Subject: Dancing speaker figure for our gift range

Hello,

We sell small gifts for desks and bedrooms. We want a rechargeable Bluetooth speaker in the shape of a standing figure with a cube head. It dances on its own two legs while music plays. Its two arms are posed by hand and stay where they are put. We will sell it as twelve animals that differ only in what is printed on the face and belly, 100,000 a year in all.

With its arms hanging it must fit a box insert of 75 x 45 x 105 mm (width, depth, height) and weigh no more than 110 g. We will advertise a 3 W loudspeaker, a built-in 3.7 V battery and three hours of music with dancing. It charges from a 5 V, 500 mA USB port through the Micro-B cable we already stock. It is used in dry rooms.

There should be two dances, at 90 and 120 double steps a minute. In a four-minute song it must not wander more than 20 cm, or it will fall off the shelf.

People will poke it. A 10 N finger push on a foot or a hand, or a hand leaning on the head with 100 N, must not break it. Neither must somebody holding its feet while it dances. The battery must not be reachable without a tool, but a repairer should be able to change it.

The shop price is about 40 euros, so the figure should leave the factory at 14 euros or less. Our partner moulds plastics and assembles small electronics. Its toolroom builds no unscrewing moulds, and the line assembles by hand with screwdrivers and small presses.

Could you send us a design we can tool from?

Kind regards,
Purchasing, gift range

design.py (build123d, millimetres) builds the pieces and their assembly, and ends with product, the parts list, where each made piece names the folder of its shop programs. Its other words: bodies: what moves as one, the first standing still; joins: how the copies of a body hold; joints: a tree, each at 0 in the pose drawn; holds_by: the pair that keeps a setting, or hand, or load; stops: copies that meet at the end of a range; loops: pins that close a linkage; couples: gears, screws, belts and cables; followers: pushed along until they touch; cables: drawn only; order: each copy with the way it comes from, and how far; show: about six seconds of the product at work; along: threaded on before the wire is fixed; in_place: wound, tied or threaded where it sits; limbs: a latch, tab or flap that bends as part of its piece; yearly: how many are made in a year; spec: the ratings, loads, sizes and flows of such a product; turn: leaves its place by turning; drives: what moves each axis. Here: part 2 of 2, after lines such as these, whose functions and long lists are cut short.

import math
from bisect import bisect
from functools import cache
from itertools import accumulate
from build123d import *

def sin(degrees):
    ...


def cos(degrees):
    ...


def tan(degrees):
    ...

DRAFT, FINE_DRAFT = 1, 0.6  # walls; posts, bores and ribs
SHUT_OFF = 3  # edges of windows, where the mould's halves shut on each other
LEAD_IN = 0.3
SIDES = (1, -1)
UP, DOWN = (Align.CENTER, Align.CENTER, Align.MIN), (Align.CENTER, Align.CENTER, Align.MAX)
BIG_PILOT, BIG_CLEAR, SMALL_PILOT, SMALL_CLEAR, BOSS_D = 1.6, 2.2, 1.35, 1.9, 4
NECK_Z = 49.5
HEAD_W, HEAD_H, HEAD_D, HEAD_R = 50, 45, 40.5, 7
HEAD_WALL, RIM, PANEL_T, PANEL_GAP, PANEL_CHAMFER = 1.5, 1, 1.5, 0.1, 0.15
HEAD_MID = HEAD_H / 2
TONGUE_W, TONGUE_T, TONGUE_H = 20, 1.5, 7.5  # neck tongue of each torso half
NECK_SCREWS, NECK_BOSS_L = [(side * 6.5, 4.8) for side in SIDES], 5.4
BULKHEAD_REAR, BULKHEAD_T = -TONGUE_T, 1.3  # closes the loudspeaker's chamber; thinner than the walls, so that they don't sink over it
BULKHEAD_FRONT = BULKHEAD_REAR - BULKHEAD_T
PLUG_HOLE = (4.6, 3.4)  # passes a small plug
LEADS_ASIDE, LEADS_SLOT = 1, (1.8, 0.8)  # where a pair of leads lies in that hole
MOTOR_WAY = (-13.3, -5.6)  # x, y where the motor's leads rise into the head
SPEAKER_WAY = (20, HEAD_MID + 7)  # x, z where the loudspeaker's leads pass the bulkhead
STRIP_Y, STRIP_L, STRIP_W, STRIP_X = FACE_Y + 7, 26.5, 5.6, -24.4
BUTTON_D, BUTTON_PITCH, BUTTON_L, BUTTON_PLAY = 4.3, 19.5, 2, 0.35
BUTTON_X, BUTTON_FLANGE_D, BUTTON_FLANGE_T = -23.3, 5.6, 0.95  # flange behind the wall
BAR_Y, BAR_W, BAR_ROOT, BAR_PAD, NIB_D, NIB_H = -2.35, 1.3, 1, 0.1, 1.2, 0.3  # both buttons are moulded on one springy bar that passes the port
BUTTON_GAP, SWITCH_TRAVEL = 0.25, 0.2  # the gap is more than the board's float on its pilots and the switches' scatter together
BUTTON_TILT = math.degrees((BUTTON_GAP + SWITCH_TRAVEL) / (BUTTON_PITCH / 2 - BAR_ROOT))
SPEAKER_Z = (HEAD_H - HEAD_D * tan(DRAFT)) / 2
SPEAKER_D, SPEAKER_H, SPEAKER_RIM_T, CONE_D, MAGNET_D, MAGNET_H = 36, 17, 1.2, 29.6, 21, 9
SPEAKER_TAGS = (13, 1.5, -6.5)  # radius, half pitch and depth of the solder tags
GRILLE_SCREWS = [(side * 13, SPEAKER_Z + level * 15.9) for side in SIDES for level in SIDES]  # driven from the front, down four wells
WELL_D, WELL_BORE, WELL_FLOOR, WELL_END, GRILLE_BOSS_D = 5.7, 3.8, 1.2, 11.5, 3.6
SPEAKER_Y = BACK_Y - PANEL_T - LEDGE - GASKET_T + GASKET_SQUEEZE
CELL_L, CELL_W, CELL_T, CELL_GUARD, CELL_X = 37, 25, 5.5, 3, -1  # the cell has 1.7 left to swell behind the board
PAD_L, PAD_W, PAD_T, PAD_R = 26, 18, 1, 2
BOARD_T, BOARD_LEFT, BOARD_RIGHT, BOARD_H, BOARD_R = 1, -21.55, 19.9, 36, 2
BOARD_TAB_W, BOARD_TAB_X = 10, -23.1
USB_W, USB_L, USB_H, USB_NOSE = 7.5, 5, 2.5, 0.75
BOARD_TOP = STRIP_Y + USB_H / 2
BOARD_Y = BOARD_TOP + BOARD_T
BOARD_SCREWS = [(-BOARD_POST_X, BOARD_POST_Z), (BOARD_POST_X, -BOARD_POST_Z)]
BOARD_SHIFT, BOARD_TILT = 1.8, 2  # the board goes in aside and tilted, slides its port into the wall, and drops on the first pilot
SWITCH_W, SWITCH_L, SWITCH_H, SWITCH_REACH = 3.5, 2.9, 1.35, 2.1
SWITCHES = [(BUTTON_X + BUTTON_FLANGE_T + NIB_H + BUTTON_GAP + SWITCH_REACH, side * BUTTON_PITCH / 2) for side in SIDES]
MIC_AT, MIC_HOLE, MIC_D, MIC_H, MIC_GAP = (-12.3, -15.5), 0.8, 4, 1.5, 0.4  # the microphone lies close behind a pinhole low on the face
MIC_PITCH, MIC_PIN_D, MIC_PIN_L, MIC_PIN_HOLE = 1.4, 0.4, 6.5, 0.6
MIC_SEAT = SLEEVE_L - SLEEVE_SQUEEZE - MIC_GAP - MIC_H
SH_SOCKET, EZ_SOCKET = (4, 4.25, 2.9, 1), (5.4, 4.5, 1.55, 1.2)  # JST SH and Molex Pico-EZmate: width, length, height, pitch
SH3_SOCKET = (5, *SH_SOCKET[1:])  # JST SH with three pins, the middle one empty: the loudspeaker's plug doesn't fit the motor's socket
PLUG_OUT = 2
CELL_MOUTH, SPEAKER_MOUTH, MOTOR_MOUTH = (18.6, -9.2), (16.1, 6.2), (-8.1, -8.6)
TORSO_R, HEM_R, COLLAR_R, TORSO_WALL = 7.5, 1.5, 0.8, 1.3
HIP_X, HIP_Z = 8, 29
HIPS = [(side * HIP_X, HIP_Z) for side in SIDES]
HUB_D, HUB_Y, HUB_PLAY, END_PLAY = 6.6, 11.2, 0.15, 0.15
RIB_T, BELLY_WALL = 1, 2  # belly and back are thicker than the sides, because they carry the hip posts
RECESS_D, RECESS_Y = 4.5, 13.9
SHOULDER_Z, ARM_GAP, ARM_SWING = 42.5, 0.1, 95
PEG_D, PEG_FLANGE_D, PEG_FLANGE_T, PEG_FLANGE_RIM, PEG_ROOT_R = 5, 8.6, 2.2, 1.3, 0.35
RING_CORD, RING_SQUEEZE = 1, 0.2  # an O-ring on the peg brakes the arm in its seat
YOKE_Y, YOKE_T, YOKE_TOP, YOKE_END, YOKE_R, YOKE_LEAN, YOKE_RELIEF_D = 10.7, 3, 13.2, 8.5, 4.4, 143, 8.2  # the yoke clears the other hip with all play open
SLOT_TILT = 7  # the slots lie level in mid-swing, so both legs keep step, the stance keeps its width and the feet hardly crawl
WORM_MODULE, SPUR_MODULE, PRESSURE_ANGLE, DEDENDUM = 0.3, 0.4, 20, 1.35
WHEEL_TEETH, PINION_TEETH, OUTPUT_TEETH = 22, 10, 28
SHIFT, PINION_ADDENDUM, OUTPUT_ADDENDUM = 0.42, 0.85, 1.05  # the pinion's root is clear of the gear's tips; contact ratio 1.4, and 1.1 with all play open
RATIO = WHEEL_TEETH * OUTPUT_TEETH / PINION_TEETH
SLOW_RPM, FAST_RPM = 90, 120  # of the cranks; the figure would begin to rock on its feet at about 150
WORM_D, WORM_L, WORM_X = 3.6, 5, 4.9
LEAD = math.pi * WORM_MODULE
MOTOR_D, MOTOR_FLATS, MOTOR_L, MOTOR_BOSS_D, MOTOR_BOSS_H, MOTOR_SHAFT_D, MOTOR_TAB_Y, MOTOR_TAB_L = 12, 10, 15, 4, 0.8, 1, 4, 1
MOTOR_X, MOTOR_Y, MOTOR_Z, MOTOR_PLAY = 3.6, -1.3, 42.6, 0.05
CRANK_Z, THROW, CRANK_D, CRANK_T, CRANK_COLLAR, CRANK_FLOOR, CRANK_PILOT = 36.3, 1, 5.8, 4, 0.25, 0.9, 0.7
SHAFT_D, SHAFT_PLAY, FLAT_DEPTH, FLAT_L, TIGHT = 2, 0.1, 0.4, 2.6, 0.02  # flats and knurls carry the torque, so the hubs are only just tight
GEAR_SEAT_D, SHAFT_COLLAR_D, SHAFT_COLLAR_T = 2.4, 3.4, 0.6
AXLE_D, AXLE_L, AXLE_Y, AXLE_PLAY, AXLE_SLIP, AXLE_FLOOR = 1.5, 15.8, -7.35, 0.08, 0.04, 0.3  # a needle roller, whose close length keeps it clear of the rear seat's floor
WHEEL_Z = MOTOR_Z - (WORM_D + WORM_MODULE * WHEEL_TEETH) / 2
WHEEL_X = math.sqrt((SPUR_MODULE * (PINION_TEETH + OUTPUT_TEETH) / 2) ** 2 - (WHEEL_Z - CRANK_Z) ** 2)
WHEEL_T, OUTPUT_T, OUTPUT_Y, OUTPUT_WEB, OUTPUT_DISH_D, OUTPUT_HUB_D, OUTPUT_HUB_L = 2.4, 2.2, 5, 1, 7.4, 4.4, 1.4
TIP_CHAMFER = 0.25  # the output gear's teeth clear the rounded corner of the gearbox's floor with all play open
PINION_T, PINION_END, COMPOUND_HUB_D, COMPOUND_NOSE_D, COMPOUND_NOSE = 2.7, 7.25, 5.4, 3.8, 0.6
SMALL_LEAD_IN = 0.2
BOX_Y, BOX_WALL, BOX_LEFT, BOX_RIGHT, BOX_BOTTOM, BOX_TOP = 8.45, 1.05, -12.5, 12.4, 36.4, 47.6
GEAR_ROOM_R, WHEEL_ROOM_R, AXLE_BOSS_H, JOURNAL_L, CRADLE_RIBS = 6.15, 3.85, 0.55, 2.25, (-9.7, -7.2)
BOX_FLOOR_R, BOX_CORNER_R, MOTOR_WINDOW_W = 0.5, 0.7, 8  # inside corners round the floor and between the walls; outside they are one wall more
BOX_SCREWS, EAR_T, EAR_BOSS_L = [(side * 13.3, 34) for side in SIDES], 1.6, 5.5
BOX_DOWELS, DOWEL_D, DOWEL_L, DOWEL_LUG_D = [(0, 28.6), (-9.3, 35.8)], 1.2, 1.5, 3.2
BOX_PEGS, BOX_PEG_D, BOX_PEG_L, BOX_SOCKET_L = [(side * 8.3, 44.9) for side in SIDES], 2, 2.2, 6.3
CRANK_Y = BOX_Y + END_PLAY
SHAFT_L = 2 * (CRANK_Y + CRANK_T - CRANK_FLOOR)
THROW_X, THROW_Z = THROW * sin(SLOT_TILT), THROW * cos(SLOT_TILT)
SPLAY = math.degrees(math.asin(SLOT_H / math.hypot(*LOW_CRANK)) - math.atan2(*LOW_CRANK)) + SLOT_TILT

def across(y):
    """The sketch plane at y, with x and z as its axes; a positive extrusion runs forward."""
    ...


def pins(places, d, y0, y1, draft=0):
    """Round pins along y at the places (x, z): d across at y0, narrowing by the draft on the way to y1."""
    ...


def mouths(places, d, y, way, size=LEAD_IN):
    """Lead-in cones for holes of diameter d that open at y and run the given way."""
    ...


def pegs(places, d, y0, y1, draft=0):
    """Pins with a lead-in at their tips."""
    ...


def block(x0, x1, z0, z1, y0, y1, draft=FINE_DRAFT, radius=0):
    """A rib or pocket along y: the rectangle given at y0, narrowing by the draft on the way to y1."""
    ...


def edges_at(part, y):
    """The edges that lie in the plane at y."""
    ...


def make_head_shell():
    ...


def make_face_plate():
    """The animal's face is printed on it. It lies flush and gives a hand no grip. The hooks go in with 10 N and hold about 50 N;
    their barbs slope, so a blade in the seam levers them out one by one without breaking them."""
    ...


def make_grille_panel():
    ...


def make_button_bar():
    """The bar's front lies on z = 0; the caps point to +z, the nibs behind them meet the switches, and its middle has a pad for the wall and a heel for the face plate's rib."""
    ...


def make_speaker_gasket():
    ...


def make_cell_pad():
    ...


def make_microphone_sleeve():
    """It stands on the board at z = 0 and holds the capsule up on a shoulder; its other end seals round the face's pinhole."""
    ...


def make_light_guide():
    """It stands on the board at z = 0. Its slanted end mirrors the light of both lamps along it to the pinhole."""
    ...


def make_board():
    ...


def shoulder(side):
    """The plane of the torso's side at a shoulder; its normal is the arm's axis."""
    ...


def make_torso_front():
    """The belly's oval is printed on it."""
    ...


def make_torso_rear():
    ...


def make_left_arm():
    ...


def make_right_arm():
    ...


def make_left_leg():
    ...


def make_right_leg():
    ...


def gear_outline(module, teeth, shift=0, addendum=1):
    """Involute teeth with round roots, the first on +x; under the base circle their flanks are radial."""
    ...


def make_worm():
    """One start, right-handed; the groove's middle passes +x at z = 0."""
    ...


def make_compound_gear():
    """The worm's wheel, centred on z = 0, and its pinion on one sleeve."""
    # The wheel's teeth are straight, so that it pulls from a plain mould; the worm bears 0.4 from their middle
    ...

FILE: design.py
@cache
def make_output_gear():
    """Its hub stops on the crankshaft's collar; the rear journal reaches into its dish."""
    end = SPUR_MODULE * (OUTPUT_TEETH / 2 + OUTPUT_ADDENDUM - SHIFT) - TIP_CHAMFER
    with BuildPart() as gear:
        extrude(gear_outline(SPUR_MODULE, OUTPUT_TEETH, -SHIFT, OUTPUT_ADDENDUM), amount=OUTPUT_T)
        Cone(end + OUTPUT_T, end, OUTPUT_T, rotation=(0, 0, 180 / OUTPUT_TEETH), align=UP, mode=Mode.INTERSECT)
        with BuildSketch(Plane.XY.offset(OUTPUT_WEB)):
            Circle(OUTPUT_DISH_D / 2)
        extrude(amount=OUTPUT_T, taper=-DRAFT, mode=Mode.SUBTRACT)
        with BuildSketch():
            Circle(OUTPUT_HUB_D / 2)
        extrude(amount=-OUTPUT_HUB_L)
        Cylinder((GEAR_SEAT_D - TIGHT) / 2, 4 * OUTPUT_T, mode=Mode.SUBTRACT)
        chamfer(gear.faces().sort_by(Axis.Z)[0].inner_wires()[0].edges(), SMALL_LEAD_IN)
    return gear.part


@cache
def make_crank():
    """Its pin is an eccentric, thrown to +x; the thrust collar at z = 0 faces the gearbox.
    The bore is blind, so the shaft's end stops it, and its flat lies on the thin side, so it goes on one way only."""
    bore = (SHAFT_D - TIGHT) / 2
    with BuildPart() as crank:
        with BuildSketch(Plane.XY.offset(CRANK_COLLAR)):
            with Locations((THROW, 0)):
                Circle(CRANK_D / 2)
        extrude(amount=CRANK_T - CRANK_COLLAR)
        chamfer(crank.faces().sort_by(Axis.Z)[-1].edges(), LEAD_IN)
        Cylinder(SHAFT_D / 2 + 0.8, CRANK_COLLAR, align=UP)
        Cylinder(bore, CRANK_PILOT, align=UP, mode=Mode.SUBTRACT)
        with BuildSketch():
            Circle(bore)
            with Locations((FLAT_DEPTH - SHAFT_D / 2, 0)):
                Rectangle(SHAFT_D, SHAFT_D, align=(Align.MAX, Align.CENTER), mode=Mode.SUBTRACT)
        extrude(amount=CRANK_T - CRANK_FLOOR, mode=Mode.SUBTRACT)
        chamfer(crank.faces().sort_by(Axis.Z)[0].inner_wires()[0].edges(), LEAD_IN)
    return crank.part


def shaft_profile():
    """Radius and height along the crankshaft: front end, collar, the gear's seat, rear end."""
    r, end, hub = SHAFT_D / 2, SHAFT_L / 2, OUTPUT_Y - OUTPUT_HUB_L
    seat, seat_end = GEAR_SEAT_D / 2, OUTPUT_Y + OUTPUT_WEB
    return [(0, -end), (r - LEAD_IN, -end), (r, LEAD_IN - end), (r, hub - SHAFT_COLLAR_T), (SHAFT_COLLAR_D / 2, hub - SHAFT_COLLAR_T), (SHAFT_COLLAR_D / 2, hub),
            (seat, hub), (seat, seat_end - LEAD_IN), (r, seat_end), (r, end - LEAD_IN), (r - LEAD_IN, end), (0, end)]


@cache
def make_crankshaft():
    """The flats on its ends face opposite ways and set the cranks half a turn apart. The gear's seat is knurled, and drawn plain"""
    with BuildPart() as shaft:
        with BuildSketch(Plane.XZ):
            Polygon(*shaft_profile(), align=None)
        revolve(axis=Axis.Z)
        with Locations(*[(-side * (SHAFT_D - FLAT_DEPTH), 0, side * SHAFT_L / 2) for side in SIDES]):
            Box(SHAFT_D, SHAFT_D, 2 * FLAT_L, mode=Mode.SUBTRACT)
    return shaft.part


def gearbox_body(way, inset=0):
    """The outline of a gearbox half round motor and gears, solid; way is -1 for the front half and 1 for the rear."""
    face, wall = way * (BOX_Y - inset), BOX_WALL - inset
    with BuildPart() as body:
        for room in (block(BOX_LEFT + inset, BOX_RIGHT - inset, BOX_BOTTOM + inset, BOX_TOP - inset, MOTOR_Y, face, radius=BOX_CORNER_R + wall),
                     *pins([(0, CRANK_Z)], 2 * (GEAR_ROOM_R + wall), MOTOR_Y, face, FINE_DRAFT),
                     *pins([(WHEEL_X, WHEEL_Z)], 2 * (WHEEL_ROOM_R + wall), MOTOR_Y, face, FINE_DRAFT)):
            add(room.fillet(BOX_FLOOR_R + wall, edges_at(room, face)))
    return body.part


def motor_bed(way):
    """The room for the motor's can and boss, with windows for its upper flat and its tabs. The halves close on the boss without play, which sets the worm's mesh."""
    motor_rear, lean = MOTOR_X - MOTOR_L - MOTOR_PLAY, MOTOR_WINDOW_W / 2 * tan(SHUT_OFF)
    with BuildPart() as bed:
        with BuildSketch(Plane((motor_rear, MOTOR_Y, MOTOR_Z), x_dir=(0, 1, 0), z_dir=(1, 0, 0))):
            Circle(MOTOR_D / 2 + MOTOR_PLAY)
            Rectangle(2 * MOTOR_D, MOTOR_FLATS + 2 * MOTOR_PLAY, mode=Mode.INTERSECT)
        extrude(amount=MOTOR_L + 2 * MOTOR_PLAY)
        with Locations(Location((MOTOR_X, MOTOR_Y, MOTOR_Z), (0, 90, 0))):
            Cylinder(MOTOR_BOSS_D / 2, 4)
        add(block(motor_rear - lean, MOTOR_X + MOTOR_PLAY + lean, BOX_TOP - BOX_WALL - 0.4, BOX_TOP + 1, MOTOR_Y, MOTOR_Y + way * MOTOR_WINDOW_W / 2, SHUT_OFF))
        add(block(BOX_LEFT - 1, motor_rear + 0.4, MOTOR_Z - 2.3, MOTOR_Z + 2.3, MOTOR_Y, MOTOR_Y + way * (MOTOR_TAB_Y + 1), SHUT_OFF))
    return bed.part


def gearbox_half(way, ear):
    """What both halves share; the screw ears are of the thickness given."""
    floor = way * (BOX_Y - BOX_WALL)
    with BuildPart() as half:
        add(gearbox_body(way))
        for x, z in BOX_SCREWS:
            with BuildSketch(across(MOTOR_Y)):
                SlotCenterPoint((x - math.copysign(1, x), z + 1), (x, z), BOSS_D - 0.2)
            extrude(amount=-way * ear, taper=FINE_DRAFT)
        add(pins(BOX_DOWELS, DOWEL_LUG_D, MOTOR_Y, MOTOR_Y + way * (DOWEL_L + 1.2), FINE_DRAFT))
        add(gearbox_body(way, BOX_WALL), mode=Mode.SUBTRACT)

        # the motor's cradle: two ribs, and a wall that seats its boss
        for x in CRADLE_RIBS:
            add(block(x - RIB_T / 2, x + RIB_T / 2, BOX_BOTTOM + 0.5, BOX_TOP - 0.5, MOTOR_Y, floor, -FINE_DRAFT))
        add(block(MOTOR_X - 0.9, MOTOR_X + 1, MOTOR_Z - (0.4 if way > 0 else 2.5), BOX_TOP - 0.5, MOTOR_Y, floor, -FINE_DRAFT))
        add(motor_bed(way), mode=Mode.SUBTRACT)
        add(pegs(BOX_PEGS, BOX_PEG_D, way * BOX_Y, way * (BOX_Y + BOX_PEG_L)))

        # the crankshaft's journal
        journal, mouth = [(0, CRANK_Z)], way * (BOX_Y - JOURNAL_L)
        add(pins(journal, SHAFT_D + 2.2, floor, mouth, FINE_DRAFT))
        add(pins(journal, SHAFT_D + SHAFT_PLAY, mouth, way * BOX_Y) + mouths(journal, SHAFT_D + SHAFT_PLAY, mouth, way, SMALL_LEAD_IN), mode=Mode.SUBTRACT)
    return half.part


@cache
def make_gearbox_front():
    """The axle is pressed into its boss, down to the floor."""
    floor, axle = BOX_WALL - BOX_Y, [(WHEEL_X, WHEEL_Z)]
    nose = MOTOR_Y - WHEEL_T / 2 - COMPOUND_NOSE - END_PLAY
    with BuildPart() as half:
        add(gearbox_half(-1, EAR_T))
        add(pins(axle, AXLE_D + 2.4, floor, nose, FINE_DRAFT))
        add(pins(axle, AXLE_D - TIGHT, nose, AXLE_Y) + mouths(axle, AXLE_D, nose, -1), mode=Mode.SUBTRACT)
        add(pins(BOX_SCREWS, SMALL_CLEAR, MOTOR_Y, MOTOR_Y - EAR_T), mode=Mode.SUBTRACT)
        add(pins(BOX_DOWELS, DOWEL_D + 0.1, MOTOR_Y, MOTOR_Y - DOWEL_L - 0.2), mode=Mode.SUBTRACT)
    return half.part


@cache
def make_gearbox_rear():
    """The axle's seat is blind, so the axle is shut in."""
    floor, axle = BOX_Y - BOX_WALL, [(WHEEL_X, WHEEL_Z)]
    with BuildPart() as half:
        add(gearbox_half(1, EAR_BOSS_L))
        add(pins(axle, AXLE_D + 2.2, BOX_Y, BOX_Y + AXLE_BOSS_H, FINE_DRAFT))
        add(pins(axle, AXLE_D + AXLE_SLIP, floor, BOX_Y + AXLE_BOSS_H - AXLE_FLOOR) + mouths(axle, AXLE_D + AXLE_SLIP, floor, 1, SMALL_LEAD_IN), mode=Mode.SUBTRACT)
        add(pins(BOX_SCREWS, SMALL_PILOT, MOTOR_Y, MOTOR_Y + EAR_BOSS_L) + mouths(BOX_SCREWS, SMALL_PILOT, MOTOR_Y, 1), mode=Mode.SUBTRACT)
        add(pegs(BOX_DOWELS, DOWEL_D, MOTOR_Y, MOTOR_Y - DOWEL_L))
    return half.part


# ---------------------------------------------------------------- bought parts
@cache
def make_motor():
    """N20 can: its front lies on z = 0, its flats face x."""
    with BuildPart() as motor:
        with BuildSketch():
            Circle(MOTOR_D / 2)
            Rectangle(MOTOR_FLATS, MOTOR_D + 1, mode=Mode.INTERSECT)
        extrude(amount=-MOTOR_L)
        fillet(motor.faces().sort_by(Axis.Z)[-1].edges(), 0.3)
        Cylinder(MOTOR_BOSS_D / 2, MOTOR_BOSS_H, align=UP)
        with Locations((0, 0, -MOTOR_L)):
            Cylinder(MOTOR_BOSS_D / 2, 0.6, align=DOWN)
            with GridLocations(0, 2 * MOTOR_TAB_Y, 1, 2):
                Box(1.5, 0.3, MOTOR_TAB_L, align=DOWN)
        Cylinder(MOTOR_SHAFT_D / 2 + 0.02, 2 * MOTOR_L - 2, mode=Mode.SUBTRACT)
    return motor.part


@cache
def make_motor_shaft():
    """Its end is knurled under the worm, and drawn plain"""
    with BuildPart() as shaft:
        with Locations((0, 0, WORM_X + WORM_L - MOTOR_X)):
            Cylinder(MOTOR_SHAFT_D / 2, WORM_X + WORM_L - MOTOR_X + MOTOR_L - 1.05, align=DOWN)
        chamfer(shaft.edges().group_by(Axis.Z)[-1], 0.1)
    return shaft.part


@cache
def make_axle():
    with BuildPart() as axle:
        Cylinder(AXLE_D / 2, AXLE_L, align=UP)
        chamfer(axle.edges().filter_by(GeomType.CIRCLE), AXLE_D / 10)
    return axle.part


@cache
def make_shoulder_ring():
    with BuildPart() as ring:
        Torus((PEG_D + RING_CORD) / 2, RING_CORD / 2)
    return ring.part


@cache
def make_lead_seal():
    """Hot-melt glue that fills a plug's hole round its two leads: it seals the hole and takes the pull."""
    with BuildPart() as seal:
        with BuildSketch():
            RectangleRounded(*PLUG_HOLE, 0.8)
            with Locations((0, LEADS_ASIDE)):
                SlotOverall(*LEADS_SLOT, mode=Mode.SUBTRACT)
        extrude(amount=HEAD_WALL)
    return seal.part


@cache
def make_screw(d, length):
    """A pan-head screw for plastics with a cross recess."""
    head, high = 1.9 * d, 0.83 * d
    with BuildPart() as screw:
        with BuildSketch(Plane.XZ):
            Polygon((0, -length), (0.1 * d, -length), (d / 2, 0.8 * d - length), (d / 2, 0), (head / 2, 0), (head / 2, high), (0, high), align=None)
        revolve(axis=Axis.Z)
        fillet(screw.edges().filter_by(GeomType.CIRCLE).group_by(Axis.Z)[-1], 0.35 * d)
        with BuildSketch(Plane.XY.offset(high)):
            Rectangle(d, 0.22 * d)
            Rectangle(0.22 * d, d)
        extrude(amount=-high / 2, mode=Mode.SUBTRACT)
    return screw.part


@cache
def make_speaker_frame():
    """Pressed basket, magnet and solder tags; the rim's front lies on z = 0 and the sound goes to +z."""
    rim, opening, magnet, neck = SPEAKER_D / 2, CONE_D / 2, MAGNET_D / 2, MAGNET_H - SPEAKER_H
    with BuildPart() as frame:
        with BuildSketch(Plane.XZ):
            Polygon((0, -SPEAKER_H), (magnet, -SPEAKER_H), (magnet, neck - 0.5), (opening + 0.6, -3.5), (opening + 0.6, -SPEAKER_RIM_T), (rim, -SPEAKER_RIM_T),
                    (rim, 0), (opening, 0), (opening, -3.3), (magnet - 0.3, neck), (0, neck), align=None)
        revolve(axis=Axis.Z)
        fillet(frame.edges().filter_by(GeomType.CIRCLE).group_by(Axis.Z)[0], 1)
        with Locations((0, 0, -5.5)):
            with PolarLocations((opening + magnet) / 2, 4, start_angle=45):
                Cylinder(1.8, 5, mode=Mode.SUBTRACT)
        with Locations((SPEAKER_TAGS[0], 0, SPEAKER_TAGS[2])):
            Box(2.6, 2 * SPEAKER_TAGS[1] + 2.5, 1, align=UP)
    return frame.part


@cache
def make_speaker_cone():
    """Roll, cone, dust cap and voice coil."""
    edge, coil, roll = CONE_D / 2, 6.5, 3
    with BuildPart() as cone:
        with BuildSketch(Plane.XZ):
            with BuildLine():
                for z in (-1, -1.25):
                    ThreePointArc((edge, z), (edge - roll / 2, z + 0.9), (edge - roll, z))
                    Line((edge - roll, z), (coil, z - 3))
                    ThreePointArc((coil, z - 3), (coil / 2, z - 1.5), (0, z - 1.05))
                Line((edge, -1), (edge, -1.25))
                Line((0, -2.05), (0, -2.3))
            make_face()
            with Locations((coil, -4.1)):
                Rectangle(0.4, 3.7, align=(Align.CENTER, Align.MAX))
        revolve(axis=Axis.Z)
    return cone.part


@cache
def make_cell():
    """A pouch on z = 0, with its protection board under tape at the +x end."""
    with BuildPart() as cell:
        with Locations((-CELL_GUARD / 2, 0, 0)):
            Box(CELL_L - CELL_GUARD, CELL_W, CELL_T, align=UP)
        fillet(cell.edges().filter_by(Axis.X), 1.5)
        with Locations(((CELL_L - CELL_GUARD) / 2, 0, CELL_T / 2)):
            Box(CELL_GUARD, CELL_W - 3, CELL_T - 1)
    return cell.part


@cache
def make_microphone():
    """Its back lies on z = 0, with two pins; its sound port looks to +z."""
    with BuildPart() as capsule:
        Cylinder(MIC_D / 2, MIC_H, align=UP)
        fillet(capsule.edges().group_by(Axis.Z)[-1], 0.25)
        with Locations((0, 0, MIC_H)):
            Cylinder(0.5, 0.4, mode=Mode.SUBTRACT)
        with GridLocations(MIC_PITCH, 0, 2, 1):
            Cylinder(MIC_PIN_D / 2, MIC_PIN_L, align=DOWN)
    return capsule.part


@cache
def make_switch():
    """Side-push switch, standing on z = 0; it is pressed from -x."""
    with BuildPart() as switch:
        Box(SWITCH_L, SWITCH_W, SWITCH_H, align=UP)
        with Locations((-SWITCH_L / 2, 0, SWITCH_H / 2)):
            Box(2 * (1 + SWITCH_TRAVEL), 1.8, 0.9, mode=Mode.SUBTRACT)
    return switch.part


@cache
def make_switch_plunger():
    with BuildPart() as plunger:
        with Locations((-SWITCH_REACH, 0, SWITCH_H / 2)):
            Box(SWITCH_REACH - SWITCH_L / 2 + 1, 1.7, 0.8, align=(Align.MIN, Align.CENTER, Align.CENTER))
    return plunger.part


@cache
def make_usb_socket():
    """USB 2.0 Micro-B receptacle for a plug of 6.85 x 1.8; its mouth lies at x = 0 and faces -x."""
    with BuildPart() as socket:
        for wide, high, deep, mode in ((USB_W, USB_H, USB_L, Mode.ADD), (6.9, 1.85, 3.5, Mode.SUBTRACT)):
            with BuildSketch(Plane.YZ) as shell:
                with Locations((0, USB_H / 2)):
                    Rectangle(wide, high)
                chamfer(shell.vertices().group_by(Axis.Y)[0], 0.7)
                fillet(shell.vertices().group_by(Axis.Y)[-1], 0.4)
            extrude(amount=deep, mode=mode)
        with Locations((0.8, 0, USB_H / 2 + 0.3)):
            Box(3, 5, 0.6, align=(Align.MIN, Align.CENTER, Align.CENTER))
    return socket.part


@cache
def make_socket(size):
    """A side-entry socket with a keyway; its mouth lies at x = 0 and faces +x."""
    wide, long, high, pitch = size
    with BuildPart() as socket:
        Box(long, wide, high, align=(Align.MAX, Align.CENTER, Align.MIN))
        with Locations((0, 0, high / 2)):
            Box(1.4 * long, 0.75 * wide, high - 1, mode=Mode.SUBTRACT)
        with Locations((0, 0, high)):
            Box(1.4 * long, 0.8 * pitch, 2, mode=Mode.SUBTRACT)
    return socket.part


@cache
def make_plug(size):
    wide, long, high, pitch = size
    with BuildPart() as plug:
        with Locations((0, 0, high / 2)):
            Box(0.7 * long, 0.75 * wide + 0.03, high - 1.04, align=(Align.MAX, Align.CENTER, Align.CENTER))
            Box(PLUG_OUT, 0.9 * wide, high - 0.6, align=(Align.MIN, Align.CENTER, Align.CENTER))
        with Locations((0, 0, high - 0.6)):  # the key
            Box(0.6 * long, 0.7 * pitch, 0.5, align=(Align.MAX, Align.CENTER, Align.MIN))
    return plug.part


def cell_plug_outline(more=0):
    """The plan of the cell's plug, with a key on one side."""
    wide, long, high, pitch = EZ_SOCKET
    with BuildSketch() as plan:
        Rectangle(long - 0.6 + more, wide - 1.2 + 2 * more, align=(Align.MAX, Align.CENTER))
        with Locations((-long / 2, wide / 2 - 0.6)):
            Rectangle(1 + 2 * more, 0.6 + 2 * more)
    return plan.sketch


@cache
def make_cell_socket():
    """A low tray that takes its plug from +z; the leads leave at x = 0, toward +x."""
    wide, long, high, pitch = EZ_SOCKET
    with BuildPart() as socket:
        Box(long, wide, high, align=(Align.MAX, Align.CENTER, Align.MIN))
        extrude(Pos(0, 0, 0.3) * cell_plug_outline(), amount=high, mode=Mode.SUBTRACT)
    return socket.part


@cache
def make_cell_plug():
    with BuildPart() as plug:
        extrude(Pos(0, 0, 0.3) * cell_plug_outline(0.015), amount=EZ_SOCKET[2] - 0.3)
    return plug.part


# ---------------------------------------------------------------- places
FORWARD, BACKWARD = Rot(90, 0, 0), Rot(-90, 0, 0)  # a piece's +z points to -y; to +y
HEAD = Pos(0, 0, NECK_Z)
CENTRE_Z = NECK_Z + HEAD_MID
BOARD_FACE = Pos(0, BOARD_TOP, CENTRE_Z) * FORWARD
SPEAKER = Pos(0, SPEAKER_Y, NECK_Z + SPEAKER_Z) * BACKWARD
MOTOR = Pos(MOTOR_X, MOTOR_Y, MOTOR_Z) * Rot(0, 90, 0)
CELL_PORT = BOARD_FACE * Pos(*CELL_MOUTH)
SPEAKER_PORT = BOARD_FACE * Pos(*SPEAKER_MOUTH) * Rot(0, 0, 90)
MOTOR_PORT = BOARD_FACE * Pos(*MOTOR_MOUTH) * Rot(0, 0, -90)

# A pinion tooth stands in a gap of the output gear, and the worm's groove over the wheel's top tooth
MESH = -math.degrees(math.atan2(WHEEL_Z - CRANK_Z, WHEEL_X))
TOP_TOOTH = math.radians((MESH + 270) % (360 / WHEEL_TEETH))
WORM_TURN = -360 * (WHEEL_X + WORM_MODULE * WHEEL_TEETH / 2 * TOP_TOOTH - WORM_X) / LEAD

if __name__ == "__main__":
    assembly = Compound(children=[
        Location() * make_torso_front(),  # Torso front-1
        Location() * make_torso_rear(),  # Torso rear-1
        *[Pos(x, RECESS_Y, z) * BACKWARD * make_screw(2, 8) for x, z in HIPS],  # Torso screw
        Location() * make_left_arm(),  # Left arm-1
        Location() * make_right_arm(),  # Right arm-1
        *[shoulder(side).offset(-TORSO_WALL / 2).location * make_shoulder_ring() for side in SIDES],  # Shoulder ring
        Pos(HIP_X, 0, HIP_Z) * make_left_leg(),  # Left leg-1
        Pos(-HIP_X, 0, HIP_Z) * Rot(0, SPLAY, 0) * make_right_leg(),  # Right leg-1
        Location() * make_gearbox_front(),  # Gearbox front-1
        Location() * make_gearbox_rear(),  # Gearbox rear-1
        *[Pos(x, MOTOR_Y - EAR_T, z) * FORWARD * make_screw(1.7, 6) for x, z in BOX_SCREWS],  # Gearbox screw
        MOTOR * make_motor(),  # Motor-1
        MOTOR * make_motor_shaft(),  # Motor shaft-1
        MOTOR * Pos(0, 0, WORM_X - MOTOR_X) * Rot(0, 0, WORM_TURN) * make_worm(),  # Worm-1
        Pos(WHEEL_X, AXLE_Y, WHEEL_Z) * BACKWARD * make_axle(),  # Axle-1
        Pos(WHEEL_X, MOTOR_Y, WHEEL_Z) * BACKWARD * Rot(0, 0, MESH + 180) * make_compound_gear(),  # Compound gear-1
        Pos(0, OUTPUT_Y, CRANK_Z) * BACKWARD * Rot(0, 0, MESH + 180 / OUTPUT_TEETH) * make_output_gear(),  # Output gear-1
        Pos(0, 0, CRANK_Z) * BACKWARD * Rot(0, 0, 90 + SLOT_TILT) * make_crankshaft(),  # Crankshaft-1
        Pos(0, -CRANK_Y, CRANK_Z) * FORWARD * Rot(0, 0, 90 - SLOT_TILT) * make_crank(),  # Crank-1
        Pos(0, CRANK_Y, CRANK_Z) * BACKWARD * Rot(0, 0, 90 + SLOT_TILT) * make_crank(),  # Crank-2
        HEAD * make_head_shell(),  # Head shell-1
        HEAD * make_face_plate(),  # Face plate-1
        HEAD * make_grille_panel(),  # Grille panel-1
        *[HEAD * Pos(x, WELL_END - WELL_FLOOR, z) * FORWARD * make_screw(1.7, 6) for x, z in GRILLE_SCREWS],  # Grille screw
        *[HEAD * Pos(x, TONGUE_T, z) * BACKWARD * make_screw(2, 8) for x, z in NECK_SCREWS],  # Neck screw
        HEAD * Pos(*MOTOR_WAY) * make_lead_seal(),  # Lead seal-1
        HEAD * Pos(SPEAKER_WAY[0], BULKHEAD_FRONT, SPEAKER_WAY[1]) * BACKWARD * Rot(0, 0, -90) * make_lead_seal(),  # Lead seal-2
        SPEAKER * make_speaker_gasket(),  # Speaker gasket-1
        SPEAKER * make_speaker_frame(),  # Speaker frame-1
        SPEAKER * make_speaker_cone(),  # Speaker cone-1
        Pos(CELL_X, BULKHEAD_FRONT, CENTRE_Z) * FORWARD * make_cell_pad(),  # Cell pad-1
        Pos(CELL_X, BULKHEAD_FRONT - PAD_T, CENTRE_Z) * FORWARD * make_cell(),  # Cell-1
        BOARD_FACE * Pos(0, 0, -BOARD_T) * make_board(),  # Board-1
        *[BOARD_FACE * Pos(*at) * make_screw(1.7, 6) for at in BOARD_SCREWS],  # Board screw

        Pos(BUTTON_X, STRIP_Y, CENTRE_Z) * Rot(0, -90, 0) * make_button_bar(),  # Button bar-1
        *[BOARD_FACE * Pos(*at) * make_switch() for at in SWITCHES],  # Switch
        *[BOARD_FACE * Pos(*at) * make_switch_plunger() for at in SWITCHES],  # Switch plunger
        BOARD_FACE * Pos(BOARD_TAB_X - USB_NOSE, 0) * make_usb_socket(),  # USB socket-1
        BOARD_FACE * make_light_guide(),  # Light guide-1
        BOARD_FACE * Pos(*MIC_AT, MIC_SEAT) * make_microphone(),  # Microphone-1
        BOARD_FACE * Pos(*MIC_AT) * make_microphone_sleeve(),  # Microphone sleeve-1
        CELL_PORT * make_cell_socket(),  # Cell socket-1
        CELL_PORT * make_cell_plug(),  # Cell plug-1
        SPEAKER_PORT * make_socket(SH3_SOCKET),  # Speaker socket-1
        SPEAKER_PORT * make_plug(SH3_SOCKET),  # Speaker plug-1
        MOTOR_PORT * make_socket(SH_SOCKET),  # Motor socket-1
        MOTOR_PORT * make_plug(SH_SOCKET),  # Motor plug-1
    ])


# ---------------------------------------------------------------- product
X, Y, Z = [1, 0, 0], [0, 1, 0], [0, 0, 1]
RIGHT, FRONT, BELOW = [-1, 0, 0], [0, -1, 0], [0, 0, -1]
MOTOR_NAME = "brushed DC motor N20 with knurled 1 mm shaft, 3.7 V, 12000 rpm, 1.5 mN m and 0.5 A stalled"
SPEAKER_NAME = "loudspeaker 36 x 17, 4 ohm, 3 W"
SWITCH_NAME = "side-push tactile switch 3.5 x 2.9, surface mount, 1.6 N"


def made(folder, material="ABS", finish="white plastic"):
    return {"folder": folder, "material": material, "finish": finish}


def bought(name, material, finish, grams):
    return {"bought": name, "material": material, "finish": finish, "grams": grams}


def put(copies, way=None, travel=None):
    return {"put": copies, "from": way, "travel": travel} if way else {"put": copies}


def lead(d, side, points):
    """One core, red, yellow or black, through (point, direction)."""
    return {"d": d, "finish": ("red plastic", "yellow plastic", "black plastic")[side + 1], "through": [["body", list(at), way] for at, way in points]}


def cell_lead(side):
    """Plus, thermistor and minus."""
    z, y = CENTRE_Z + CELL_MOUTH[1] + side * EZ_SOCKET[3], BULKHEAD_FRONT - PAD_T - CELL_T / 2
    plug_y = BOARD_TOP - EZ_SOCKET[2] / 2
    return lead(0.7, side, [((CELL_X + CELL_L / 2, y, z), X), ((BOARD_RIGHT + 1.9, (y + plug_y) / 2, z), FRONT), ((CELL_MOUTH[0], plug_y, z), RIGHT)])


def speaker_lead(side):
    x, z = SPEAKER_WAY[0] + LEADS_ASIDE, NECK_Z + SPEAKER_WAY[1] + side * SH_SOCKET[3] / 2
    tag = (SPEAKER_TAGS[0], SPEAKER_Y + SPEAKER_TAGS[2], NECK_Z + SPEAKER_Z + side * SPEAKER_TAGS[1])
    plug_x, plug_y, plug_z = SPEAKER_MOUTH[0] - side * SH3_SOCKET[3], BOARD_TOP - SH3_SOCKET[2] / 2, CENTRE_Z + SPEAKER_MOUTH[1] + PLUG_OUT
    return lead(0.7, side, [(tag, FRONT), ((x, BULKHEAD_REAR + 1, z), FRONT), ((x, BOARD_Y + 0.5, z), FRONT),
                            (((x + plug_x) / 2, plug_y, plug_z + 2.6 + side * 0.5), RIGHT), ((plug_x, plug_y, plug_z), BELOW)])


def motor_lead(side):
    """From the motor's tab through the head's floor, and under the board to its plug."""
    x, y = MOTOR_WAY
    tab_x, tab_y = MOTOR_X - MOTOR_L - MOTOR_TAB_L, MOTOR_Y + side * MOTOR_TAB_Y
    x, y, under_board = x + side * 0.4, y + LEADS_ASIDE, NECK_Z + 3.4
    plug_x, plug_y = MOTOR_MOUTH[0] + side * SH_SOCKET[3] / 2, BOARD_TOP - SH_SOCKET[2] / 2
    if side > 0:  # the rear lead runs forward in the gearbox's window, clear of the arm's flange
        start = [((tab_x, tab_y, MOTOR_Z + 1), FRONT), ((tab_x - 0.1, MOTOR_Y - 0.7, MOTOR_Z + 1), FRONT), ((x, y, MOTOR_Z + 3), Z)]
    else:
        start = [((tab_x - 0.35, tab_y, MOTOR_Z), Z)]
    return lead(0.6, side, [*start, ((x, y, NECK_Z - 0.3), Z), ((x, y, NECK_Z + HEAD_WALL), Z), ((x + 3.4, y - 3.4, under_board), FRONT),
                            ((plug_x, BOARD_Y, under_board), FRONT), ((plug_x, plug_y, under_board + 2.5), Z), ((plug_x, plug_y, CENTRE_Z + MOTOR_MOUTH[1] - PLUG_OUT), Z)])


product = {
    "name": "Cube-head dancing speaker",
    "yearly": 100000,
    "pieces": {
        "Head shell": made("head_shell"),
        "Face plate": made("face_plate"),
        "Grille panel": made("grille_panel"),
        "Button bar": made("button_bar"),
        "Torso front": made("torso_front"),
        "Torso rear": made("torso_rear"),
        "Left arm": made("left_arm"),
        "Right arm": made("right_arm"),
        "Left leg": made("left_leg"),
        "Right leg": made("right_leg"),
        "Light guide": made("light_guide", "PC", "clear"),
        "Gearbox front": made("gearbox_front", "acetal (POM)", "grey plastic"),
        "Gearbox rear": made("gearbox_rear", "acetal (POM)", "grey plastic"),
        "Worm": made("worm", "PA6", "#e8dfc0 plastic"),
        "Compound gear": made("compound_gear", "acetal (POM)"),
        "Output gear": made("output_gear", "PA6", "#e8dfc0 plastic"),
        "Crank": made("crank", "acetal (POM)"),
        "Crankshaft": made("crankshaft", "cold-heading steel C10C", "nickel"),
        "Speaker gasket": made("speaker_gasket", "foam", "black foam"),
        "Cell pad": made("cell_pad", "foam", "black foam"),
        "Microphone sleeve": made("microphone_sleeve", "silicone", "black rubber"),
        "Board": made("board", "FR4", "green"),
        "Motor": bought(MOTOR_NAME, "steel", "zinc steel", 5.5),
        "Motor shaft": bought(MOTOR_NAME, "steel", "steel", 0.12),
        "Speaker frame": bought(SPEAKER_NAME, "steel", "zinc steel", 22),
        "Speaker cone": bought(SPEAKER_NAME, "paper", "black", 0.8),
        "Cell": bought("lithium polymer pouch cell 552535, 3.7 V, 450 mAh, with protection board and 10k thermistor, 3 leads", "cell in aluminium foil", "aluminium", 9.4),
        "Microphone": bought("electret microphone capsule 4 x 1.5 with two pins, -42 dB", "aluminium", "aluminium", 0.05),
        "Switch": bought(SWITCH_NAME, "PA6", "black plastic", 0.04),
        "Switch plunger": bought(SWITCH_NAME, "PA6", "black plastic", 0.005),
        "USB socket": bought("USB 2.0 Micro-B receptacle, 5 V, 1.8 A", "stainless steel", "stainless steel", 0.25),
        "Cell socket": bought("Molex Pico-EZmate socket 78171-0003, 3 pins, 2 A", "PA6", "black plastic", 0.05),
        "Cell plug": bought("Molex Pico-EZmate plug 78172-0003, 3 pins, 2 A", "PA6", "black plastic", 0.04),
        "Speaker socket": bought("JST SH socket SM03B-SRSS-TB, 3 pins, 1 A", "PA6", "#e8dfc0 plastic", 0.07),
        "Speaker plug": bought("JST SH plug SHR-03V-S, 3 pins, 1 A", "PA6", "white plastic", 0.04),
        "Motor socket": bought("JST SH socket SM02B-SRSS-TB, 2 pins, 1 A", "PA6", "#e8dfc0 plastic", 0.06),
        "Motor plug": bought("JST SH plug SHR-02V-S, 2 pins, 1 A", "PA6", "white plastic", 0.03),
        "Lead seal": bought("hot-melt resin, EVA", "resin", "#e8dfc0 plastic", 0.02),
        "Shoulder ring": {"bought": "ORING 5x1"},
        "Axle": bought("needle roller 1.5 x 15.8, length h13", "bearing steel 100Cr6", "steel", 0.22),
        "Torso screw": {"bought": "TAPPING 2x8"},
        "Neck screw": {"bought": "TAPPING 2x8"},
        "Gearbox screw": {"bought": "TAPPING 1.7x6"},
        "Board screw": {"bought": "TAPPING 1.7x6"},
        "Grille screw": {"bought": "TAPPING 1.7x6"},
    },
    "bodies": {
        "body": ["Torso front-1"],
        "left leg": ["Left leg-1"],
        "right leg": ["Right leg-1"],
        "left arm": ["Left arm-1", "Shoulder ring-1"],
        "right arm": ["Right arm-1", "Shoulder ring-2"],
        "crankshaft": ["Crankshaft-1", "Output gear-1", "Crank-1", "Crank-2"],
        "compound gear": ["Compound gear-1"],
        "rotor": ["Motor shaft-1", "Worm-1"],
        "play switch": ["Switch plunger-1"],
        "dance switch": ["Switch plunger-2"],
    },
    "joins": [
        ["Worm-1", "Motor shaft-1", "press"],
        *[[copy, "Crankshaft-1", "press"] for copy in ("Output gear-1", "Crank-1", "Crank-2")],
        ["Axle-1", "Gearbox front-1", "press"],
        *[[f"Gearbox {half}-1", f"Torso {half}-1", "press"] for half in ("front", "rear")],
        ["Light guide-1", "Board-1", "press"],
        # With the face levered off, two screws free the board and the cell, and four more the grille panel, behind which lie the neck screws.
        ["Face plate-1", "Head shell-1", "snap"],
        *[[copy, "Head shell-1", "glue"] for copy in ("Cell pad-1", "Lead seal-1", "Lead seal-2")],
        ["Cell-1", "Cell pad-1", "glue"],
        ["Speaker gasket-1", "Speaker frame-1", "glue"],
        ["Speaker frame-1", "Grille panel-1", "glue"],
        *[[copy, "Board-1", "solder"] for copy in ("Switch-1", "Switch-2", "USB socket-1", "Microphone-1", "Cell socket-1", "Speaker socket-1", "Motor socket-1")],
        # The sleeve is stretched over the capsule, and the plugs hold by their friction latches and can be pulled
        ["Microphone sleeve-1", "Microphone-1", "press"],
        *[[f"{name} plug-1", f"{name} socket-1", "press"] for name in ("Cell", "Speaker", "Motor")],
    ],
    "joints": [
        {"name": "crank", "type": "hinge", "on": "body", "moves": "crankshaft", "at": [0, 0, CRANK_Z], "axis": Y},
        {"name": "compound gear", "type": "hinge", "on": "body", "moves": "compound gear", "at": [WHEEL_X, MOTOR_Y, WHEEL_Z], "axis": Y},
        {"name": "rotor", "type": "hinge", "on": "body", "moves": "rotor", "at": [MOTOR_X, MOTOR_Y, MOTOR_Z], "axis": X},
        # The hips have no range of their own: the cranks swing each from upright to 14.4 degrees out
        {"name": "left hip", "type": "hinge", "on": "body", "moves": "left leg", "at": [HIP_X, 0, HIP_Z], "axis": FRONT},
        {"name": "right hip", "type": "hinge", "on": "body", "moves": "right leg", "at": [-HIP_X, 0, HIP_Z], "axis": Y},
        *[{"name": f"{name} shoulder", "type": "hinge", "on": "body", "moves": f"{name} arm", "at": list(shoulder(side).origin), "axis": list(shoulder(side).z_dir * -side),
           "range": [-ARM_SWING, ARM_SWING], "holds_by": [f"Shoulder ring-{k}", "Torso front-1"]} for k, name, side in ((1, "left", 1), (2, "right", -1))],
        *[{"name": name, "type": "slide", "on": "body", "moves": name, "at": [x, BOARD_TOP - SWITCH_H / 2, CENTRE_Z + z], "axis": X, "range": [0, SWITCH_TRAVEL]}
          for name, (x, z) in zip(("play switch", "dance switch"), SWITCHES)],
    ],
    # A button's range is what closes its switch; it is free to go 0.85, up to the board's edge
    "limbs": [{"name": name, "of": "Button bar-1", "box": [[min(side * BAR_ROOT, side * BUTTON_PITCH), -4, -2], [max(side * BAR_ROOT, side * BUTTON_PITCH), 4, 3]],
               "at": [BUTTON_X + BUTTON_FLANGE_T / 2, STRIP_Y + BAR_Y, CENTRE_Z + side * BAR_ROOT], "axis": [0, side, 0], "range": [0, BUTTON_TILT]} for name, side in zip(("play button", "dance button"), SIDES)],
    "followers": [{"joint": f"{name} switch", "between": [f"Switch plunger-{k}", f"{name} button"], "toward": -1} for k, name in ((1, "play"), (2, "dance"))],
    "stops": [
        *[{"joint": f"{name} shoulder", "at": side * ARM_SWING, "between": [f"{name.title()} arm-1", "Head shell-1"]} for name in ("left", "right") for side in SIDES],
        *[{"joint": name, "at": SWITCH_TRAVEL, "between": [f"Switch plunger-{k}", f"Switch-{k}"]} for k, name in ((1, "play switch"), (2, "dance switch"))],
    ],
    "loops": [
        {"type": "slot", "between": ["left leg", "crankshaft"], "at": [THROW_X, -YOKE_Y, CRANK_Z + THROW_Z], "axis": Y, "along": [cos(SLOT_TILT), 0, -sin(SLOT_TILT)]},
        {"type": "slot", "between": ["right leg", "crankshaft"], "at": [-THROW_X, YOKE_Y, CRANK_Z - THROW_Z], "axis": Y, "along": [cos(SPLAY - SLOT_TILT), 0, -sin(SPLAY - SLOT_TILT)]},
    ],
    "couples": [
        {"follows": "compound gear", "drive": "rotor", "ratio": -1 / WHEEL_TEETH, "between": ["Compound gear-1", "Worm-1"]},
        {"follows": "crank", "drive": "compound gear", "ratio": -PINION_TEETH / OUTPUT_TEETH, "between": ["Output gear-1", "Compound gear-1"]},
    ],
    # The motor's torque behind its 1 ohm shunt, and its speed in the fast dance. Through 61.6 : 1 at 32 % efficiency the cranks get 7.9 mN m, and 26 stalled;
    # the dance asks about 4. Pulse width, set from the cell's voltage and the motor's current, holds both speeds. The worm locks itself, so there is no brake.
    "drives": [{"joint": "rotor", "by": ["Motor-1", "Motor shaft-1"], "rated": 0.0004, "peak": 0.0013, "speed": 6 * FAST_RPM * RATIO}],
    # VBUS 5 V, 0.23 A: from the USB socket to the charger U1, which charges only from 0 to 45 C and for 10 hours at most. While VBUS is there, Q2 holds U2 in reset: all else is off, and the charge ends.
    # VBAT 3.7 V, 1.5 A at most: from the cell, by two 28 AWG leads and a 2 A plug, to the radio module U2, the amplifier U3 and the motor.
    # Thermistor: by the cell's third lead and the same plug to U1.
    # Motor, 0.11 A dancing and 0.44 A stalled: switched and pulsed by Q1, with flyback diode D3; two 30 AWG leads through the head's floor to a two-pin SH plug.
    # U2 reads its current on the shunt R9; over 0.25 A for half a second it turns Q1 off until the dance button is pressed again, so a held leg doesn't heat the motor.
    # Loudspeaker, 0.9 A peak: driven by U3; two 28 AWG leads through the bulkhead to the outer pins of a three-pin SH plug.
    # Microphone, lamps and both switches are on the board; the dance button stops the motor by turning Q1 off.
    # Each lead is cut 20 longer than drawn, so that its plug can be fitted and pulled; the slack lies folded beside the board
    "cables": [cell_lead(0), *[way(side) for way in (cell_lead, speaker_lead, motor_lead) for side in SIDES]],
    "order": [
        {"group": "motor", "steps": [put(["Motor-1", "Motor shaft-1"]), put(["Worm-1"], X, 8)]},
        {"group": "crankshaft", "steps": [put(["Crankshaft-1"]), put(["Output gear-1"], Y, 10)]},
        # Worm, teeth, axle and journals get 0.1 g of silicone grease before the box is shut; cranks and hip posts get a film of it before the legs go on.
        {"group": "gearbox", "steps": [
            put(["Gearbox front-1"]),
            put(["Axle-1"], Y, 14),
            put(["Compound gear-1"], Y, 16),
            put(["@motor"], Y, 16),
            put(["@crankshaft"], Y, 22),
            put(["Gearbox rear-1"], Y, 16),
            put(["Gearbox screw-1", "Gearbox screw-2"], FRONT, 10),
            put(["Crank-1"], FRONT, 5),
            put(["Crank-2"], Y, 5)]},
        {"group": "microphone", "steps": [put(["Microphone sleeve-1"]), put(["Microphone-1"], FRONT, 10)]},
        {"group": "board", "steps": [
            put(["Board-1"]),
            put(["Switch-1", "Switch plunger-1"], FRONT, 5),
            put(["Switch-2", "Switch plunger-2"], FRONT, 5),
            put(["USB socket-1", "Cell socket-1", "Speaker socket-1", "Motor socket-1"], FRONT, 8),
            put(["@microphone"], FRONT, 8),
            put(["Light guide-1"], FRONT, 8)]},
        {"group": "grille", "steps": [
            put(["Speaker frame-1", "Speaker cone-1"]),
            put(["Speaker gasket-1"], Y, 5),
            put(["Grille panel-1"], Y, 8)]},
        # Each O-ring is stretched over its arm's flange
        *[{"group": f"{name} arm", "steps": [put([f"{name.title()} arm-1"]), {"put": [f"Shoulder ring-{k}"], "in_place": "opened"}]} for k, name in ((1, "left"), (2, "right"))],
        put(["Torso front-1"]),
        put(["Left leg-1"], Y, 30),
        put(["@gearbox"], Y, 28),
        put(["Right leg-1"], Y, 30),
        put(["@left arm"], Y, 20),
        put(["@right arm"], Y, 20),
        put(["Torso rear-1"], Y, 20),
        put(["Torso screw-1", "Torso screw-2"], Y, 14),
        put(["Head shell-1"], Z, 10),
        put(["Neck screw-1", "Neck screw-2"], Y, 28),
        put(["@grille"], Y, 22),
        put([f"Grille screw-{k + 1}" for k in range(len(GRILLE_SCREWS))], FRONT, 38),
        {"put": ["Lead seal-1", "Lead seal-2"], "in_place": "poured"},
        put(["Cell pad-1"], FRONT, 20),
        put(["Cell-1"], FRONT, 20),
        {"put": ["Button bar-1"], "path": [[2.5, 0, 0], [0, -12, 0]]},
        {"put": ["@board"], "turn": {"at": [BOARD_TAB_X, BOARD_Y, CENTRE_Z], "axis": BELOW, "angle": BOARD_TILT}, "path": [[BOARD_SHIFT, 0, 0], [0, -12, 0]]},
        put(["Board screw-1", "Board screw-2"], FRONT, 15),
        {"put": ["Motor plug-1"], "path": [[0, 0, -3.2], [0, -10, 0]]},
        {"put": ["Speaker plug-1"], "path": [[0, 0, 3.2], [0, -10, 0]]},
        put(["Cell plug-1"], FRONT, 10),
        put(["Face plate-1"], FRONT, 14),
    ],
    "show": [
        {"move": {"dance button": BUTTON_TILT}, "seconds": 0.2},
        {"move": {"dance button": 0, "left shoulder": 85, "right shoulder": 40}, "seconds": 0.8},
        {"move": {"rotor": 3 * 360 * RATIO}, "seconds": 3 * 60 / SLOW_RPM, "steady": True},
        {"move": {"dance button": BUTTON_TILT}, "seconds": 0.2},
        {"move": {"dance button": 0, "left shoulder": -40, "right shoulder": 85}, "seconds": 0.8},
        {"move": {"rotor": 7 * 360 * RATIO}, "seconds": 4 * 60 / FAST_RPM, "steady": True},
        {"move": {"left shoulder": 0, "right shoulder": 0}, "seconds": 0.6},
    ],
    # 3 W is the loudspeaker's rating: on the cell the amplifier gives it 1.5 W at most, and music and dance draw about 0.5 W
    # The loads are a finger's push on a foot and on a hand, and a hand that leans on the head.
    "spec": {"size": [66, 42, 93], "grams": 92, "volts": 3.7, "watts": 3, "run_hours": 3,
             "loads": [{"on": "Left leg-1", "newtons": 10, "way": RIGHT, "at": [HIP_X + 7, 0, 1.5]},
                       {"on": "Left arm-1", "newtons": 10, "way": X, "at": [27, 0, 19]},
                       {"on": "Head shell-1", "newtons": 100, "way": BELOW, "at": [0, 0, NECK_Z + HEAD_H]}]},
}
